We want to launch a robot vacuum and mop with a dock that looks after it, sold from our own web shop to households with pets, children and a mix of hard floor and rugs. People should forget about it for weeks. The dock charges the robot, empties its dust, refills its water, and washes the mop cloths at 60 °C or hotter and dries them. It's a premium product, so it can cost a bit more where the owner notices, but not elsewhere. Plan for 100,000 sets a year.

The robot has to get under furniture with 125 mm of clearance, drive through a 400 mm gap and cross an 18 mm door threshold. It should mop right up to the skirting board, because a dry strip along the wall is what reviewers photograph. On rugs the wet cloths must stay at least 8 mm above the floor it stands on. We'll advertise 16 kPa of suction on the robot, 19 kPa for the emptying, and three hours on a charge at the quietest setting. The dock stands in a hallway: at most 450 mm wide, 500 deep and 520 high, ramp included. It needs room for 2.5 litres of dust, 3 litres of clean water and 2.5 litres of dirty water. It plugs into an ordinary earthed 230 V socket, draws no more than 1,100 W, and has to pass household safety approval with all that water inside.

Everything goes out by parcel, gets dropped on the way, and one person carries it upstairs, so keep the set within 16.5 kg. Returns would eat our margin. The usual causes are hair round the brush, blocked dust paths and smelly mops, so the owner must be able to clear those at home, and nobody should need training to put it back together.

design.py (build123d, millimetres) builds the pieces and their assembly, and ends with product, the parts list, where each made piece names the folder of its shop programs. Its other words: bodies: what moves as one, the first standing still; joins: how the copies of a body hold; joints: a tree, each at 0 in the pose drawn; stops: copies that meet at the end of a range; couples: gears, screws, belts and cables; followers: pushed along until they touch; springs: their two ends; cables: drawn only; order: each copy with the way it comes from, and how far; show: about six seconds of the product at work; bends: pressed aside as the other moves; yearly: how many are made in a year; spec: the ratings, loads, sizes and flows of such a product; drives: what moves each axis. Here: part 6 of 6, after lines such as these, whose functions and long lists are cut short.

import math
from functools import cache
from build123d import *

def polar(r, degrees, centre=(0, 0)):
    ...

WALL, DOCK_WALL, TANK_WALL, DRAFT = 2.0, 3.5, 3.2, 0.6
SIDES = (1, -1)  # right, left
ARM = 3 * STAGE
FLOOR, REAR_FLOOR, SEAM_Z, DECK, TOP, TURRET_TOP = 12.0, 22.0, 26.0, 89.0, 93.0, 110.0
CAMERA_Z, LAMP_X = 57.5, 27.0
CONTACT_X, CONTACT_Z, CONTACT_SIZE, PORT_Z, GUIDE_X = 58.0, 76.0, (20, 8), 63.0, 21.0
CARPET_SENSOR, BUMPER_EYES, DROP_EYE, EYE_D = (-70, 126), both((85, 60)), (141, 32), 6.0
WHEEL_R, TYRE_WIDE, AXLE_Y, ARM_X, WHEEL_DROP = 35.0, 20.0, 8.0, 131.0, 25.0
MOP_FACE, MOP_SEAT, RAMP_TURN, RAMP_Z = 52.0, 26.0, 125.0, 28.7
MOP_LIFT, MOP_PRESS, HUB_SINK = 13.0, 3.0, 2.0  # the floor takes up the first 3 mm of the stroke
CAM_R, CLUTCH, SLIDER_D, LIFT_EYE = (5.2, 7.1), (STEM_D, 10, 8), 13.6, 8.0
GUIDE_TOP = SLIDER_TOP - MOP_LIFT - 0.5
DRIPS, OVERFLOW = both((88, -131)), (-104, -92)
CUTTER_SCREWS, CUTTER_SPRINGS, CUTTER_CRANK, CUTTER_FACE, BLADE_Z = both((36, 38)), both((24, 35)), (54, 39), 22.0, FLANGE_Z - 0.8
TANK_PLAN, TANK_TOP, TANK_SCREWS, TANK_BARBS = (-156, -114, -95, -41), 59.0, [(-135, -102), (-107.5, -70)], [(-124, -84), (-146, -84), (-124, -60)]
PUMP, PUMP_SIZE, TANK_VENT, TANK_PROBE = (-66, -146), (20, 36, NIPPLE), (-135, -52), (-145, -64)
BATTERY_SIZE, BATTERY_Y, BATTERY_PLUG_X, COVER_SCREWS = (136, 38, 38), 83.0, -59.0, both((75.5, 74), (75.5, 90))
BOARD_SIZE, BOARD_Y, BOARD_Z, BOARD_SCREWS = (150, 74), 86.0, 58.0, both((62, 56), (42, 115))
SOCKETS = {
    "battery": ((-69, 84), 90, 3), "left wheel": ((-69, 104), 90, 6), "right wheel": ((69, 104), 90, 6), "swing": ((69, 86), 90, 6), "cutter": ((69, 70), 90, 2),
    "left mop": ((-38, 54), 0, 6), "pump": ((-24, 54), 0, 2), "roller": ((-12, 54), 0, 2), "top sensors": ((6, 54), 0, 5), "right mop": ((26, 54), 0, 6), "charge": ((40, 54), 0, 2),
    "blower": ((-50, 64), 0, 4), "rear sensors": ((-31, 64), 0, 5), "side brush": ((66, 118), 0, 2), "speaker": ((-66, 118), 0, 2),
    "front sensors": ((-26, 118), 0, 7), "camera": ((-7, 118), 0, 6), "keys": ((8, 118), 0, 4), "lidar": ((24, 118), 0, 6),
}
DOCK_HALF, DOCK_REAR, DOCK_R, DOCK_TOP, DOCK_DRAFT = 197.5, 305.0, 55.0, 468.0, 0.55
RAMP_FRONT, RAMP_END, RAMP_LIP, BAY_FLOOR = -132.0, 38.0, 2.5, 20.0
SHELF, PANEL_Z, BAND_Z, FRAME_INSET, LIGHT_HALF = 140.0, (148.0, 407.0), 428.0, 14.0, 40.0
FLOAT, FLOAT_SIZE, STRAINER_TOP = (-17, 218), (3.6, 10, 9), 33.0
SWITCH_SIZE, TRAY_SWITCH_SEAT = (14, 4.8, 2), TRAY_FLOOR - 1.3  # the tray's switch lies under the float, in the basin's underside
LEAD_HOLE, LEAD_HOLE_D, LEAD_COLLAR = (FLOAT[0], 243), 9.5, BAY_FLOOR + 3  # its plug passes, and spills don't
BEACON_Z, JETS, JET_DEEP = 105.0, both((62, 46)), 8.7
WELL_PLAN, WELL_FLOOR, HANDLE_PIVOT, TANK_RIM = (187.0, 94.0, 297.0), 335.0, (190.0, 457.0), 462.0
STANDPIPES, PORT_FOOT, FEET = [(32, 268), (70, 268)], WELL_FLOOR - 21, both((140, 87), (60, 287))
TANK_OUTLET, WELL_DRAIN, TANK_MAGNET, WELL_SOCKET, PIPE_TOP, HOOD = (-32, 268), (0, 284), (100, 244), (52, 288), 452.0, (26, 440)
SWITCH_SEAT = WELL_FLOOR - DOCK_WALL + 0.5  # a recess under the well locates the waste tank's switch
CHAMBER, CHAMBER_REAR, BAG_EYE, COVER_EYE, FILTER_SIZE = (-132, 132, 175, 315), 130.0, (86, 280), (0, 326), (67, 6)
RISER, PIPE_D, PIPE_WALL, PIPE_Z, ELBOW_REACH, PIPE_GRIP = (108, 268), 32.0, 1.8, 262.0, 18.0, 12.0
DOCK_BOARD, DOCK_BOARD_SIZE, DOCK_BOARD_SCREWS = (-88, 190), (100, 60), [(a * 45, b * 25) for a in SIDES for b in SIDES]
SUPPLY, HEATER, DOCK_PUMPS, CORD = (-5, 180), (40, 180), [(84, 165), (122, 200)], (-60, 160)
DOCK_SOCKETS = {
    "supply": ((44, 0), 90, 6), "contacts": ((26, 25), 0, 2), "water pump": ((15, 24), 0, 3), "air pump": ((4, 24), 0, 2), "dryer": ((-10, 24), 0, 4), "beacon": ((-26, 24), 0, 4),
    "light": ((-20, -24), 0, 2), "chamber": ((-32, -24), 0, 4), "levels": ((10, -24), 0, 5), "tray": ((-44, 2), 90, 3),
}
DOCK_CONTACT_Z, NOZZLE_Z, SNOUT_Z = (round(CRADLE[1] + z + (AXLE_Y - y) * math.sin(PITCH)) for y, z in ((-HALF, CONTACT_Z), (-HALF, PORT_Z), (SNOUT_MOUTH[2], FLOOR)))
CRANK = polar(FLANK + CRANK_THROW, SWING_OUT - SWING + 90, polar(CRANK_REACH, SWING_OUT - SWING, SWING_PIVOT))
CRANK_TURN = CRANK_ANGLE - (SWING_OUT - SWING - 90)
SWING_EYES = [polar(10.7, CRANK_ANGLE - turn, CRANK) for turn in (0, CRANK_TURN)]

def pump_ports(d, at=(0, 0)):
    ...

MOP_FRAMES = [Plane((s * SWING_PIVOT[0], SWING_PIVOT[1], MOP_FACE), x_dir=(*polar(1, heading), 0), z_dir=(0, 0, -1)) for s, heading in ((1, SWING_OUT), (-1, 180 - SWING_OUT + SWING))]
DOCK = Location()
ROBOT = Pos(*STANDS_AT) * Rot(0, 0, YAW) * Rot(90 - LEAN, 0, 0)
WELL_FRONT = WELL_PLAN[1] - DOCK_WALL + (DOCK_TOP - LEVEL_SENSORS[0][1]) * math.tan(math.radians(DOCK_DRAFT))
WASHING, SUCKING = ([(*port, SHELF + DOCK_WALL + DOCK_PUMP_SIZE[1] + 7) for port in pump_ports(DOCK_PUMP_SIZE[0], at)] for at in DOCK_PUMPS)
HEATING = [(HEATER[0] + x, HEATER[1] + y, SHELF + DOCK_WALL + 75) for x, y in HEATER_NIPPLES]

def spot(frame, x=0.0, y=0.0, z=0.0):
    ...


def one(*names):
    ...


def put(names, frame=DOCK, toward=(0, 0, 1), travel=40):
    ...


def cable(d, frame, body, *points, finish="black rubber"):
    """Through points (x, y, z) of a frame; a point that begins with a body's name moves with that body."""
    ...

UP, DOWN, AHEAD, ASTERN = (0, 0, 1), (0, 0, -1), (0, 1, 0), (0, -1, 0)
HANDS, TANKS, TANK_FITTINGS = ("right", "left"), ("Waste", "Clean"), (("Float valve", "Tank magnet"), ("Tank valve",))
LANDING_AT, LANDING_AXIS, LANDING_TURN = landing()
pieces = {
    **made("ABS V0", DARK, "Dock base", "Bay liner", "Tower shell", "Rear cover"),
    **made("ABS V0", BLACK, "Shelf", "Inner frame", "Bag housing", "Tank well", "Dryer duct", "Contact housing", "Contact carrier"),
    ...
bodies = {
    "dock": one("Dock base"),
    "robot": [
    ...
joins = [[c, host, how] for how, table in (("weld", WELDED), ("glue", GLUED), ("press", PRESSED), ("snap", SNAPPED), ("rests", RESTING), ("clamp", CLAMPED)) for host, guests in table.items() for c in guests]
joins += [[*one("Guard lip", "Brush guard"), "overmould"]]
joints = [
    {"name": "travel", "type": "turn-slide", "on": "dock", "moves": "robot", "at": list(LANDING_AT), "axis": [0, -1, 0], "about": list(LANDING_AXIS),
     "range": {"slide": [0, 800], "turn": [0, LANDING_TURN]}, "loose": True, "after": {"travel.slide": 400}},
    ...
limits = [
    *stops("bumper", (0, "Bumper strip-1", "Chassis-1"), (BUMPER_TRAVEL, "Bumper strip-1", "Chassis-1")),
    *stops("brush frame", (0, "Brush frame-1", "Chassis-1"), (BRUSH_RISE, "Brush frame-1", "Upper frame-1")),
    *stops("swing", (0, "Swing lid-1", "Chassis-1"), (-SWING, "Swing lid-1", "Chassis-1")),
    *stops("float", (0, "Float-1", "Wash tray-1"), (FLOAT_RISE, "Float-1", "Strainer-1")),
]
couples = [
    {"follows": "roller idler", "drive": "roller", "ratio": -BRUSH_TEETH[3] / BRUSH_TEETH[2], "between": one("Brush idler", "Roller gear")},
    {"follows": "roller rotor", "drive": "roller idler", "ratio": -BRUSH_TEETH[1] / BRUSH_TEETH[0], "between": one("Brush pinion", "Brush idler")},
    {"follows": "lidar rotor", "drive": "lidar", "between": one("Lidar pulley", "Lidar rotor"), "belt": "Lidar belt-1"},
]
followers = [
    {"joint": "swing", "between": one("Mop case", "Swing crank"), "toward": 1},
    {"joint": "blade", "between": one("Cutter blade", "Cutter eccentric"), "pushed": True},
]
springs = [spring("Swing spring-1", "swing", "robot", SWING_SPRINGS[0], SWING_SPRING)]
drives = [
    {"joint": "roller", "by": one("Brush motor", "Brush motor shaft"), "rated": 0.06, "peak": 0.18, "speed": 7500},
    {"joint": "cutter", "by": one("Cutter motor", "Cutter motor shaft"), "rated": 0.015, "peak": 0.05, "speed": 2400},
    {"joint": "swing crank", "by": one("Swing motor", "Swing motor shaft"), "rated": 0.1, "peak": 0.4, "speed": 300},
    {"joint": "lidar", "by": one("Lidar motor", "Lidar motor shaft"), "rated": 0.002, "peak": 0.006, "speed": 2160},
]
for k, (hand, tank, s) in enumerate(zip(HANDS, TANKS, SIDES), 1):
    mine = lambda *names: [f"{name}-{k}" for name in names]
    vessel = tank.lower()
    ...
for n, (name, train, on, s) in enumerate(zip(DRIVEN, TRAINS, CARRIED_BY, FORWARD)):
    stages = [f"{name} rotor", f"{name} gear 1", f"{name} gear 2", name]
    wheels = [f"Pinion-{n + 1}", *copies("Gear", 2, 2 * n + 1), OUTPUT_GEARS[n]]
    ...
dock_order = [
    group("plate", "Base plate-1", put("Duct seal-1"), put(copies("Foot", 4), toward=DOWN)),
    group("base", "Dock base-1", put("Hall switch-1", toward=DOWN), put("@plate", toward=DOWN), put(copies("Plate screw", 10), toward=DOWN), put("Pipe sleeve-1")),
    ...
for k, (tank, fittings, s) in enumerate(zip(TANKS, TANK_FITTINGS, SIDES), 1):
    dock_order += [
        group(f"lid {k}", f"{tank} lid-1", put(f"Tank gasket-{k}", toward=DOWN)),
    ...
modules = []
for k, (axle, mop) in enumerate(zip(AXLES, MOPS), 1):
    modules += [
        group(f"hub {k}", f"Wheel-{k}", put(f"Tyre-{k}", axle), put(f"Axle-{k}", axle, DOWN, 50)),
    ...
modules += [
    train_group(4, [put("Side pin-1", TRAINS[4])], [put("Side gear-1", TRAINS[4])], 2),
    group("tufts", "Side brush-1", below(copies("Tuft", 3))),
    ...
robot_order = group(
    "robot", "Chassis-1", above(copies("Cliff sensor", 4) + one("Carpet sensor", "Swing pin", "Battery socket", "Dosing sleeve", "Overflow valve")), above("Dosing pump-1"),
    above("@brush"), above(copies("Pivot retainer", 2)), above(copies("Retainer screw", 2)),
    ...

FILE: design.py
def twin(d, frame, body, *points, row=15):
    """A red and a black wire side by side, parted at their terminals."""
    path, side, wires = [Vector(*p[-3:]) for p in points], Vector(*polar(1, row), 0.1), ([], [])
    for k, point in enumerate(points):
        heading = (path[min(k + 1, len(path) - 1)] - path[max(k - 1, 0)]).normalized()
        side = (side - heading * side.dot(heading)).normalized()
        apart = d / 4 + 0.15 if 0 < k < len(path) - 1 else d / 2 + 0.8
        for s, wire in zip(SIDES, wires):
            wire.append((*point[:-3], *(path[k] + side * (s * apart))))
    return [cable(d / 2, frame, body, *wire, finish=f"{colour} rubber") for wire, colour in zip(wires, ("red", "black"))]


def lead(socket, d, *points):
    """From a socket of the main board."""
    x, y = SOCKETS[socket][0]
    return twin(d, ROBOT, "robot", (x, y, BOARD_Z + 1.6), (x, y, BOARD_Z + 8), *points, row=SOCKETS[socket][1])


def pin_of(socket, offset, z):
    """The start of a single wire, at one pin of a socket."""
    return [(socket[0] + offset[0], socket[1] + offset[1], z + rise) for rise in (0, 6.4)]


def on_dock_board(socket):
    return [a + b for a, b in zip(DOCK_SOCKETS[socket][0], DOCK_BOARD)]


def dock_lead(socket, d, *points):
    x, y = on_dock_board(socket)
    return twin(d, DOCK, "dock", (x, y, SHELF + DOCK_WALL + 8.6), (x, y, SHELF + DOCK_WALL + 15), *points, row=DOCK_SOCKETS[socket][1])


def hose(d, frame, *points, finish="white rubber"):
    return cable(d, frame, "robot" if frame is ROBOT else "dock", *points, finish=finish)


def mirror_x(s, *points):
    return [(*p[:-3], s * p[-3], *p[-2:]) for p in points]


BATTERY_LEAD = [(-74, 84, 73), (-81, 84, 68), (-80, 84, 59), (-73, 83.5, 55.9), (BATTERY_PLUG_X - 6.5, BATTERY_Y, 55.6)]
DOSING = [(*port, REAR_FLOOR + WALL + PUMP_SIZE[1] + 7) for port in pump_ports(PUMP_SIZE[0], PUMP)]
LIFT_EYES = [tuple(frame.from_local_coords((ARM, LIFT_EYE, GUIDE_TOP - WALL - 4))) for frame in MOP_FRAMES]
TANK_TIPS = [(*place, TANK_TOP + WALL + 8) for place in TANK_BARBS]

# Rails of the robot
#   14.4 V  battery (protection board, 8 A); a BQ24650 charges it with 1 A up to 16.76 V from the rear contacts (20 V, 2 A fuse; plus on the robot's left)
#   5 V     TPS5430, 3 A, latched on by the power key or the dock: camera, lamps, speaker, and the lidar's head through its coupler
#   3.3 V   AMS1117, 0.8 A: controller, inertial unit, sensors, and the infrared link with the dock
# Loads, each on the socket of its name
#   wheels, mops, swing     DRV8871 bridges limited to 1.5 A, which the gears bear; their six cores carry the encoder and the drop, lift or swing switches too
#   roller     DRV8870 bridge limited to 2.1 A, on a 3 A plug; its shunt tells the controller of a jam
#   side brush, cutter, pump     AO3400A switches, each with a shunt, a 0.5 A resettable fuse and a flyback diode; the lidar's motor has the switch and the diode
#   blower     2.8 A from the battery through a high-side switch, speed set by PWM in its own driver
#   stop       either key, a dropped wheel, a cliff, the bumper or a stall: the controller cuts all bridges and switches; if it hangs, its watchdog drops the power latch
#   Every lead and hose between the chassis and the top is long enough to be plugged with the top held 70 mm up
# Rails of the dock
#   230 V   cord to the power unit (fuse, cord clamp); its three relays, of which the controller closes one at a time, feed fan, water heater and dryer, each with its own thermal fuse; fan and heater are earthed
#   20 V    power unit, 3 A: both pumps (AO3400A; PWM holds the wash pump to 4 g/s through the heater), the contacts (2 A fuse, live only with the robot home; plus on the right, where the backed-in robot's left is)
#   5 V     TPS5430: controller, dryer fan, beacon with its receiver, light, level sensors, and the switches of waste tank, tray float, bag and cover
#   The tank well's four hoses and its sensors' plug are joined through the rear hatch
cables = [
    *[
        cable(d, ROBOT, "robot", *pin_of(SOCKETS["battery"][0], (0, k * 3.96), BOARD_Z + 1.6), *[(x, y + 3 * k, z) for x, y, z in BATTERY_LEAD], finish=f"{colour} rubber")
        for k, d, colour in ((-1, 1.6, "red"), (0, 0.9, "yellow"), (1, 1.6, "black"))
    ],
    *lead("roller", 2, (-14, 47, 73), (-24, 36, 72), (-33, 24, 63), ("brush frame", -42, 19, 59.2)),
    *lead("cutter", 1.6, (72, 63, 71), (72, 48, 66), (60, 41, 55), ("brush frame", *CUTTER_CRANK, CUTTER_FACE + 24)),
    *lead("side brush", 1.6, (65, 124, 73), (58, 134, 72), (52.2, 138.5, 62)),
    *lead("right mop", 2, (30, 47, 73), (46, 20, 74), (53, 2, 78), (60, -12, 81), (68, -24, 84), ("swing", 78, -33, 84.5), ("swing", 82.5, -36.3, 84.5)),
    *lead("left mop", 2, (-40, 46, 73), (-52, 22, 76), (-64, -5, 82), (-78, -22, 84.5), (-84.5, -35.5, 84.5)),
    *lead("swing", 2, (75, 83, 72), (79, 60, 74), (86, 20, 76), (102, -25, 80), (113, -53, 82), (CRANK[0], CRANK[1] + 4.9, 80)),
    *lead("pump", 1.6, (-27, 47, 74), (-45, 10, 74), (-60, -22, 70), (-62, -70, 64), (-58, -110, 62), (-60, -128, 52), (-65, -136.2, 42)),
    *lead("blower", 2.4, (-56, 60, 72), (-60, 30, 78), (-62, -20, 76), (-61, -70, 74), (-48, -110, 72), (-30, -130, 68), (-22, -134, 66.9)),
    *lead("camera", 2, (-7, 124, 72), (-5, 140, 66), (0, 150, 60), (0, 158, 58)),
    *lead("keys", 1.4, (10, 113, 74), (18, 106, 78), (31, 108, 79), (36, 118, 79), (28, 131, 78), (17, 146, 76), (7, 147, 76), (4, 141, 81.4)),
    *lead("lidar", 2, (22, 112, 71), (10, 103, 73), (-14, 101, 74), (-27, 92, 73), (-23, 81, 67), (-7, 73, 64.5), (-1, 67.5, 66), (0, 66, 72)),
    *lead("lidar", 1.4, (29, 113, 71), (45, 107, 74), (61, 99, 74), (58, 90, 74), (42, 96, 73), (34, 86, 69), (36, 72, 65), (42, 66, 66)),
    *lead("speaker", 1.4, (-72, 115, 73), (-110, 70, 80), (-145, 25, 76), (-158, 8, 66), (-163, 3, 58)),
    *lead("top sensors", 1.4, (8, 47, 73), (20, 28, 72), (55, 5, 76), (60, -25, 74), (60, -100, 76), (53, -140, 78), (44, -157, 77), (24, -160, 76), (14, -164, 76)),
    *lead("top sensors", 1.4, (11, 47, 74), (28, 24, 76), (90, 4, 80), (120, 30, 80), (144, 22, 78), (158, 10, 68), (164.4, 4, 58)),
    *lead("rear sensors", 1.4, (-27, 57, 74), (10, 28, 74), (90, 20, 80), (138, 14, 78), (160, -10, 60), (163, -6, 42), (164, 4, 34)),
    *lead("rear sensors", 1.2, (-36, 57, 75), (-80, 22, 80), (-125, -20, 80), (-144, -52, 76), (*TANK_PROBE, TANK_TOP + WALL + 3)),
    *lead("front sensors", 1.4, (-34, 120, 72), (-52, 126, 66), (-64, 127, 50), (-69, 126, 34), (-70, 126, 23)),
    *twin(1.2, ROBOT, "robot", (CRANK[0], CRANK[1] - 4.9, 76), (118, -85, 75), (125, -82, 72), (126, -76, 68), (*SWING_EYES[0], 63)),
    *twin(1.2, ROBOT, "robot", (CRANK[0], CRANK[1] - 4.9, 76), (111, -84, 75), (105, -80, 72), (104, -74, 68), (*SWING_EYES[1], 63)),
    *twin(1, ROBOT, "robot", (0, 66, 72), (0, 63, 66.5), (0, 52, 66), (0, 38, 70), (0, 31, 77), (0, 33, 81), (0, 37.5, 80.7)),
    *twin(1.4, ROBOT, "robot", (*SOCKETS["rear sensors"][0], BOARD_Z + 1.6), (-31, 64, 66), (-38, 58, 73), (-90, 32, 80), (-138, 14, 78), (-160, -10, 60), (-163, -6, 44), (-164, 4, 34)),
    hose(5, ROBOT, (0, -163.4, PORT_Z), (-9, -160.5, 64), (-35, -160, 74), (-85, -142, 82), (-125, -112, 83), (-143, -91, 80), TANK_TIPS[1]),

    hose(5, ROBOT, TANK_TIPS[0], (-121, -89, 79), (-100, -120, 79), (-78, -140, 77), DOSING[0]),
    hose(5, ROBOT, TANK_TIPS[2], (-121, -63, 79), (-110, -76, 82), (-104, -89, 68), (*OVERFLOW, 50), (*OVERFLOW, REAR_FLOOR + WALL + 12)),
    hose(5, ROBOT, DOSING[2], (-68, -136, 74), (-78, -130, 69), (-87, -130, 50), (*DRIPS[1], 32)),
    hose(5, ROBOT, DOSING[1], (-54, -148, 73), (-42, -158, 60), (-22, -164, 42), (20, -164, 42), (65, -148, 46), (85, -134, 43), (*DRIPS[0], 32)),

    cable(6, DOCK, "dock", (CORD[0], DOCK_REAR + 68, 7), (CORD[0], DOCK_REAR + 42, 35), (CORD[0], DOCK_REAR + 42, 130), (CORD[0], DOCK_REAR + 22, CORD[1] - 2), (CORD[0], DOCK_REAR + 6, CORD[1]), (CORD[0], DOCK_REAR - 6, CORD[1]), (CORD[0], DOCK_REAR - 16, CORD[1]), (-50, 262, 162), (-38, 236, 166), (-22, 216, 168)),
    *dock_lead("supply", 3, (-42, 190, 166), (-35, 190, 171), (-28, 190, 172)),
    cable(4, DOCK, "dock", (-5, 216, 182), (-3, 240, 196), (-15, 268, 222), (-45, 280, 242), (-63, 274, 245), (-66, 262, 245), (-66, 255, 245), (-66, 249.5, 245)),
    cable(4, DOCK, "dock", (8, 180, 189.5), (10, 180, 200), (16, 180, 205), (22, 180, 205)),
    cable(3, DOCK, "dock", (6, 216, 168), (8, 234, 168), (8, 252, 168)),
    *dock_lead("dryer", 2, (-94, 222, 165), (-70, 250, 168), (-34, 262, 168)),
    *dock_lead("water pump", 2, (-68, 221, 165), (-30, 234, 164), (40, 234, 166), (76, 210, 170), (83, 179, 172)),
    *dock_lead("air pump", 2, (-79, 222, 166), (-30, 238, 170), (50, 236, 174), (92, 216, 174), (109, 205, 174)),
    *dock_lead("beacon", 1.6, (-108, 221, 165), (-50, 240, 160), (-23, 243, 150), (-20, 243, 138), (-18, 247, 122), (-16, 247, 112), (-14, 243.6, 108)),
    *dock_lead("light", 1.6, (-116, 160, 166), (-140, 130, 175), (-148, 70, 220), (-146, 44, 330), (-90, 50, 385), (-42, 34, 405), (-30, 21, 409.6)),
    *dock_lead("levels", 2, (-72, 174, 167), (-56, 205, 170), (-30, 234, 176), (4, 244, 184), (20, 262, 212), (24, 290, 255), (44, 292, 298), (*WELL_SOCKET, 314), (*WELL_SOCKET, WELL_FLOOR - DOCK_WALL - 8)),
    *twin(1.6, DOCK, "dock", (WELL_SOCKET[0] - 7, WELL_SOCKET[1], 327), (30, 287, 327), (14, 272, 327), (0, 252, 327), (-50, 243, 327), (-100, 240, 329)),
    *twin(1.2, DOCK, "dock", (WELL_SOCKET[0] + 7, WELL_SOCKET[1], 326), (78, 286, 326), (94, 270, 327), (100, 254, 329.5), (TANK_MAGNET[0], TANK_MAGNET[1] + SWITCH_SIZE[1] / 2, SWITCH_SEAT - SWITCH_SIZE[2] / 2), row=90),
    *twin(1.6, DOCK, "dock", (WELL_SOCKET[0] + 7, WELL_SOCKET[1], 329), (76, 285, 329), (88, 268, 329), (93, 240, 329.2), (95, 220, 329.2), (95, 160, 329.2), (95, 98, 329.2), (95, 88, 332), (95, 85, 345), (95, 84, 410), (95, 83, 426), (95, WELL_FRONT - 4, 433)),
    *dock_lead("tray", 1.4, (-128, 202, 167), (-108, 230, 167), (-72, 254, 161), (-63, 263, 142), (-66, 263, 100), (-67, 261, 50), (-56, 250, 30), (-40, 242, 25), (-31, 241.5, 25.5), (-23, 242.5, 27), (*LEAD_HOLE, LEAD_COLLAR - 1), (*LEAD_HOLE, 12),
               *[(FLOAT[0], y, TRAY_SWITCH_SEAT - SWITCH_SIZE[2] / 2 + rise) for y, rise in ((240, 2), (234, 0), (227, 0), (FLOAT[1] + SWITCH_SIZE[1] / 2, 0))]),
    *dock_lead("chamber", 1.4, (-112, 157, 167), (-70, 144, 168), (-30, 139, 168), (10, 139, 170), (56, 139, 196), (74, 141, 240), (82, 146, 270), (86, 143, 279), (BAG_EYE[0], CHAMBER_REAR + 7, BAG_EYE[1])),
    *dock_lead("chamber", 1.4, (-126, 158, 166), (-144, 130, 174), (-152, 70, 220), (-148, 42, 324), (-90, 38, 334), (-20, 34, 329), (-2, 28, 326), (COVER_EYE[0], FRAME_INSET + 8.5, COVER_EYE[1])),
    cable(2, DOCK, "dock", (14, 200, 189.5), (14, 200, 196), (17, 200, 200), (22, 200, 200), finish="green rubber"),
    cable(2, DOCK, "dock", (1, 216, 184), (3, 242, 199), (-11, 272, 226), (-44, 284, 246), (-63, 277, 249), (-66, 262, 250), (-66, 255, 250), (-66, 249.5, 250), finish="green rubber"),
    hose(6, DOCK, (*TANK_OUTLET, PORT_FOOT), (-29, 268, 306), (-14, 264, 297), (20, 240, 285), (66, 180, 262), (77, 165, 235), WASHING[0]),
    hose(6, DOCK, WASHING[1], (88, 163, 240), (64, 158, 252), (42, 156, 238), HEATING[0]),
    hose(6, DOCK, HEATING[1], (48, 208, 232), (55, 230, 228), (59, 243, 190), (60, 244, 142), (76, 252, 122), (86, 254, 90), (76, 255, 60), (63, 251, 47), (JETS[0][0], 242.7, JETS[0][1])),
    hose(6, DOCK, HEATING[2], (33, 209, 231), (37, 230, 224), (43, 243, 186), (44, 244, 142), (43, 247, 120), (39, 247, 80), (0, 246, 62), (-44, 249, 54), (-59, 251, 47.5), (JETS[1][0], 242.7, JETS[1][1])),
    hose(6, DOCK, WASHING[2], (84, 179, 232), (72, 216, 230), (40, 236, 196), (27, 243, 162), (26, 244, 142), (27, 248, 122), (27, 248, 102), (22, 247.4, 88), (13, 246.9, NOZZLE_Z)),
    hose(6, DOCK, SUCKING[0], (108, 203, 232), (82, 212, 250), (72, 258, 292), (*STANDPIPES[1], PORT_FOOT)),
    # The waste hose, the air pump's exhaust and the well's drain all end in the wash tray
    hose(8, DOCK, (0, 208, 10), (1, 213, 22), (6, 227, 27), (22, 240, 26), (40, 243, 25.5), (58, 250, 30), (74, 262, 50), (78, 264, 100), (76, 262, 142), (70, 262, 220), (37, 268, 288), (*STANDPIPES[0], PORT_FOOT), finish="black rubber"),
    hose(6, DOCK, SUCKING[1], (129, 205, 231), (122, 224, 232), (100, 240, 210), (85, 258, 188), (78, 276, 166), (76, 280, 142), (72, 279, 100), (66, 268, 50), (60, 250, 37.5), (48, 241, 35), (36, 239.3, 35), (27, 235, 36), (23, 224, 36.5), finish="black rubber"),
    hose(6, DOCK, (*WELL_DRAIN, WELL_FLOOR - 13), (2, 284, 306), (16, 282, 270), (46, 276, 205), (56, 274, 165), (57, 274, 142), (56, 272, 100), (54, 264, 58), (48, 251, 39), (36, 245.8, 35.5), (24, 243, 36), (15, 235, 36.5), (12, 224, 36.5), finish="black rubber"),
]
for s, hand, k in zip(SIDES, HANDS, (1, 2)):
    cables += [
        *lead(f"{hand} wheel", 2, *mirror_x(s, (75, 103, 72), (85, 96, 62), (88, 82, 46), (f"{hand} arm", 97, 74.6, 37.5))),
        *twin(1.2, ROBOT, "robot", *mirror_x(s, (69, 104, 59.6), (69, 104, 66), (76, 100, 74), (115, 66, 78), (138, 38, 72), (*DROP_EYE, 63))),
        *lead("front sensors", 1.2, *mirror_x(s, (20, 125, 71), (24, 134, 58), (29, 143, 42), (33, 143, 24))),
        *lead("front sensors", 1.2, *mirror_x(s, (20, 126, 74), (27, 143, 74), (44, 147, 72), (52, 128, 76), (68, 126, 76), (80, 139, 66), (85, 148.5, 60))),
        *twin(1.2, ROBOT, "robot", *mirror_x(s, (10, 158, 58), (16, 152, 58), (25, 153, 58), (LAMP_X, 161, 58))),
        cable(1.4, ROBOT, "robot", *pin_of(SOCKETS["charge"][0], (s, 0), BOARD_Z + 1.6), (40 + s, 46, 72), *mirror_x(s, (57, 10, 72) if s > 0 else (10, 2, 68), (58, -24, 80), (58, -100, 82), (56, -150, 80), (CONTACT_X, -165.6, CONTACT_Z + 3.8)), finish="black rubber" if s > 0 else "red rubber"),
        cable(1.4, DOCK, "dock", *pin_of(on_dock_board("contacts"), (-s * 3.96 / 2, 0), SHELF + DOCK_WALL + 8.6), (-60, 222, 164), *([(-56, 250, 160), (-60, 262, 142), (-62, 262, 120)] if s < 0 else [(0, 232, 160), (46, 238, 158), (55.5, 246.5, 142), (60, 256, 116)]), (s * CONTACT_X + 7, 251, DOCK_CONTACT_Z + 2), (s * CONTACT_X + 7, 242, DOCK_CONTACT_Z), (f"{hand} contact", s * CONTACT_X + 4.2, 226, DOCK_CONTACT_Z), (f"{hand} contact", s * CONTACT_X + 4.2, 218.7, DOCK_CONTACT_Z), finish="red rubber" if s > 0 else "black rubber"),
    ]
cables += [
    *twin(1.2, ROBOT, "swing", (88, -38, 85.2), (96, -44, 85.6), (102, -54, 83), (96, -78, 84), (103, -98, 82), LIFT_EYES[0]),
    *twin(1.2, ROBOT, "robot", (-82, -38, 85.2), (-79, -46, 85.4), (-81, -60, 84), (-83, -96, 82), LIFT_EYES[1]),
]


PADS_DOWN = round(RAMP_TURN * MOP_PRESS / MOP_LIFT)

product = {
    "name": "Robot vacuum and mop with washing dock",
    "yearly": 100000,
    "pieces": pieces,
    "bodies": bodies,
    "joins": joins,
    "joints": joints,
    "stops": limits,
    "couples": couples,
    "followers": followers,
    "bends": [one("Bellows", "Bin")],
    "springs": springs,
    "drives": drives,
    "cables": cables,
    "order": [*dock_order, *modules, robot_order, put("@robot", toward=ASTERN, travel=200)],
    "show": [
        {"move": {"travel.slide": 400}, "seconds": 0.7},
        {"move": {"travel.turn": LANDING_TURN, "right arm": WHEEL_DROP, "left arm": WHEEL_DROP, "right lift.turn": PADS_DOWN, "left lift.turn": PADS_DOWN, "brush frame": 1}, "seconds": 1},
        {"move": {"travel.slide": 600, "right wheel": 327, "left wheel": 327, "caster wheel": 880, "right mop": 720, "left mop": 720, "side brush": 720, "roller": 1440, "lidar": 1080}, "seconds": 1.5, "steady": True},
        {"move": {"swing crank": CRANK_TURN, "lidar": 1800, "cutter": 1080}, "seconds": 0.8},
        {"move": {"right mop": 720 + PADS_DOWN - RAMP_TURN, "left mop": 720 + PADS_DOWN - RAMP_TURN, "right lift.turn": RAMP_TURN, "left lift.turn": RAMP_TURN, "lidar": 2520}, "seconds": 0.8},
        {"move": {"travel.slide": 800, "right wheel": 654, "left wheel": 654, "caster wheel": 1760, "side brush": 1440, "roller": 2880, "lidar": 3600}, "seconds": 1.4, "steady": True},
    ],
    "spec": {
        "grams": 16500, "volts": 230, "watts": 1100, "run_hours": 3, "hot": {"Water heater-1": 80, "Dryer-1": 55},
        "flows": [
            {"of": "air", "bar": 0.16, "in": spot(ROBOT, 0, -3, 42), "out": spot(ROBOT, 0, -35, 44), "bore": 10},
            {"of": "air", "bar": 0.19, "in": [0, 88, BAY_FLOOR - 2], "out": [RISER[0], CHAMBER_REAR - 10, PIPE_Z], "bore": 12},
        ],
    },
}
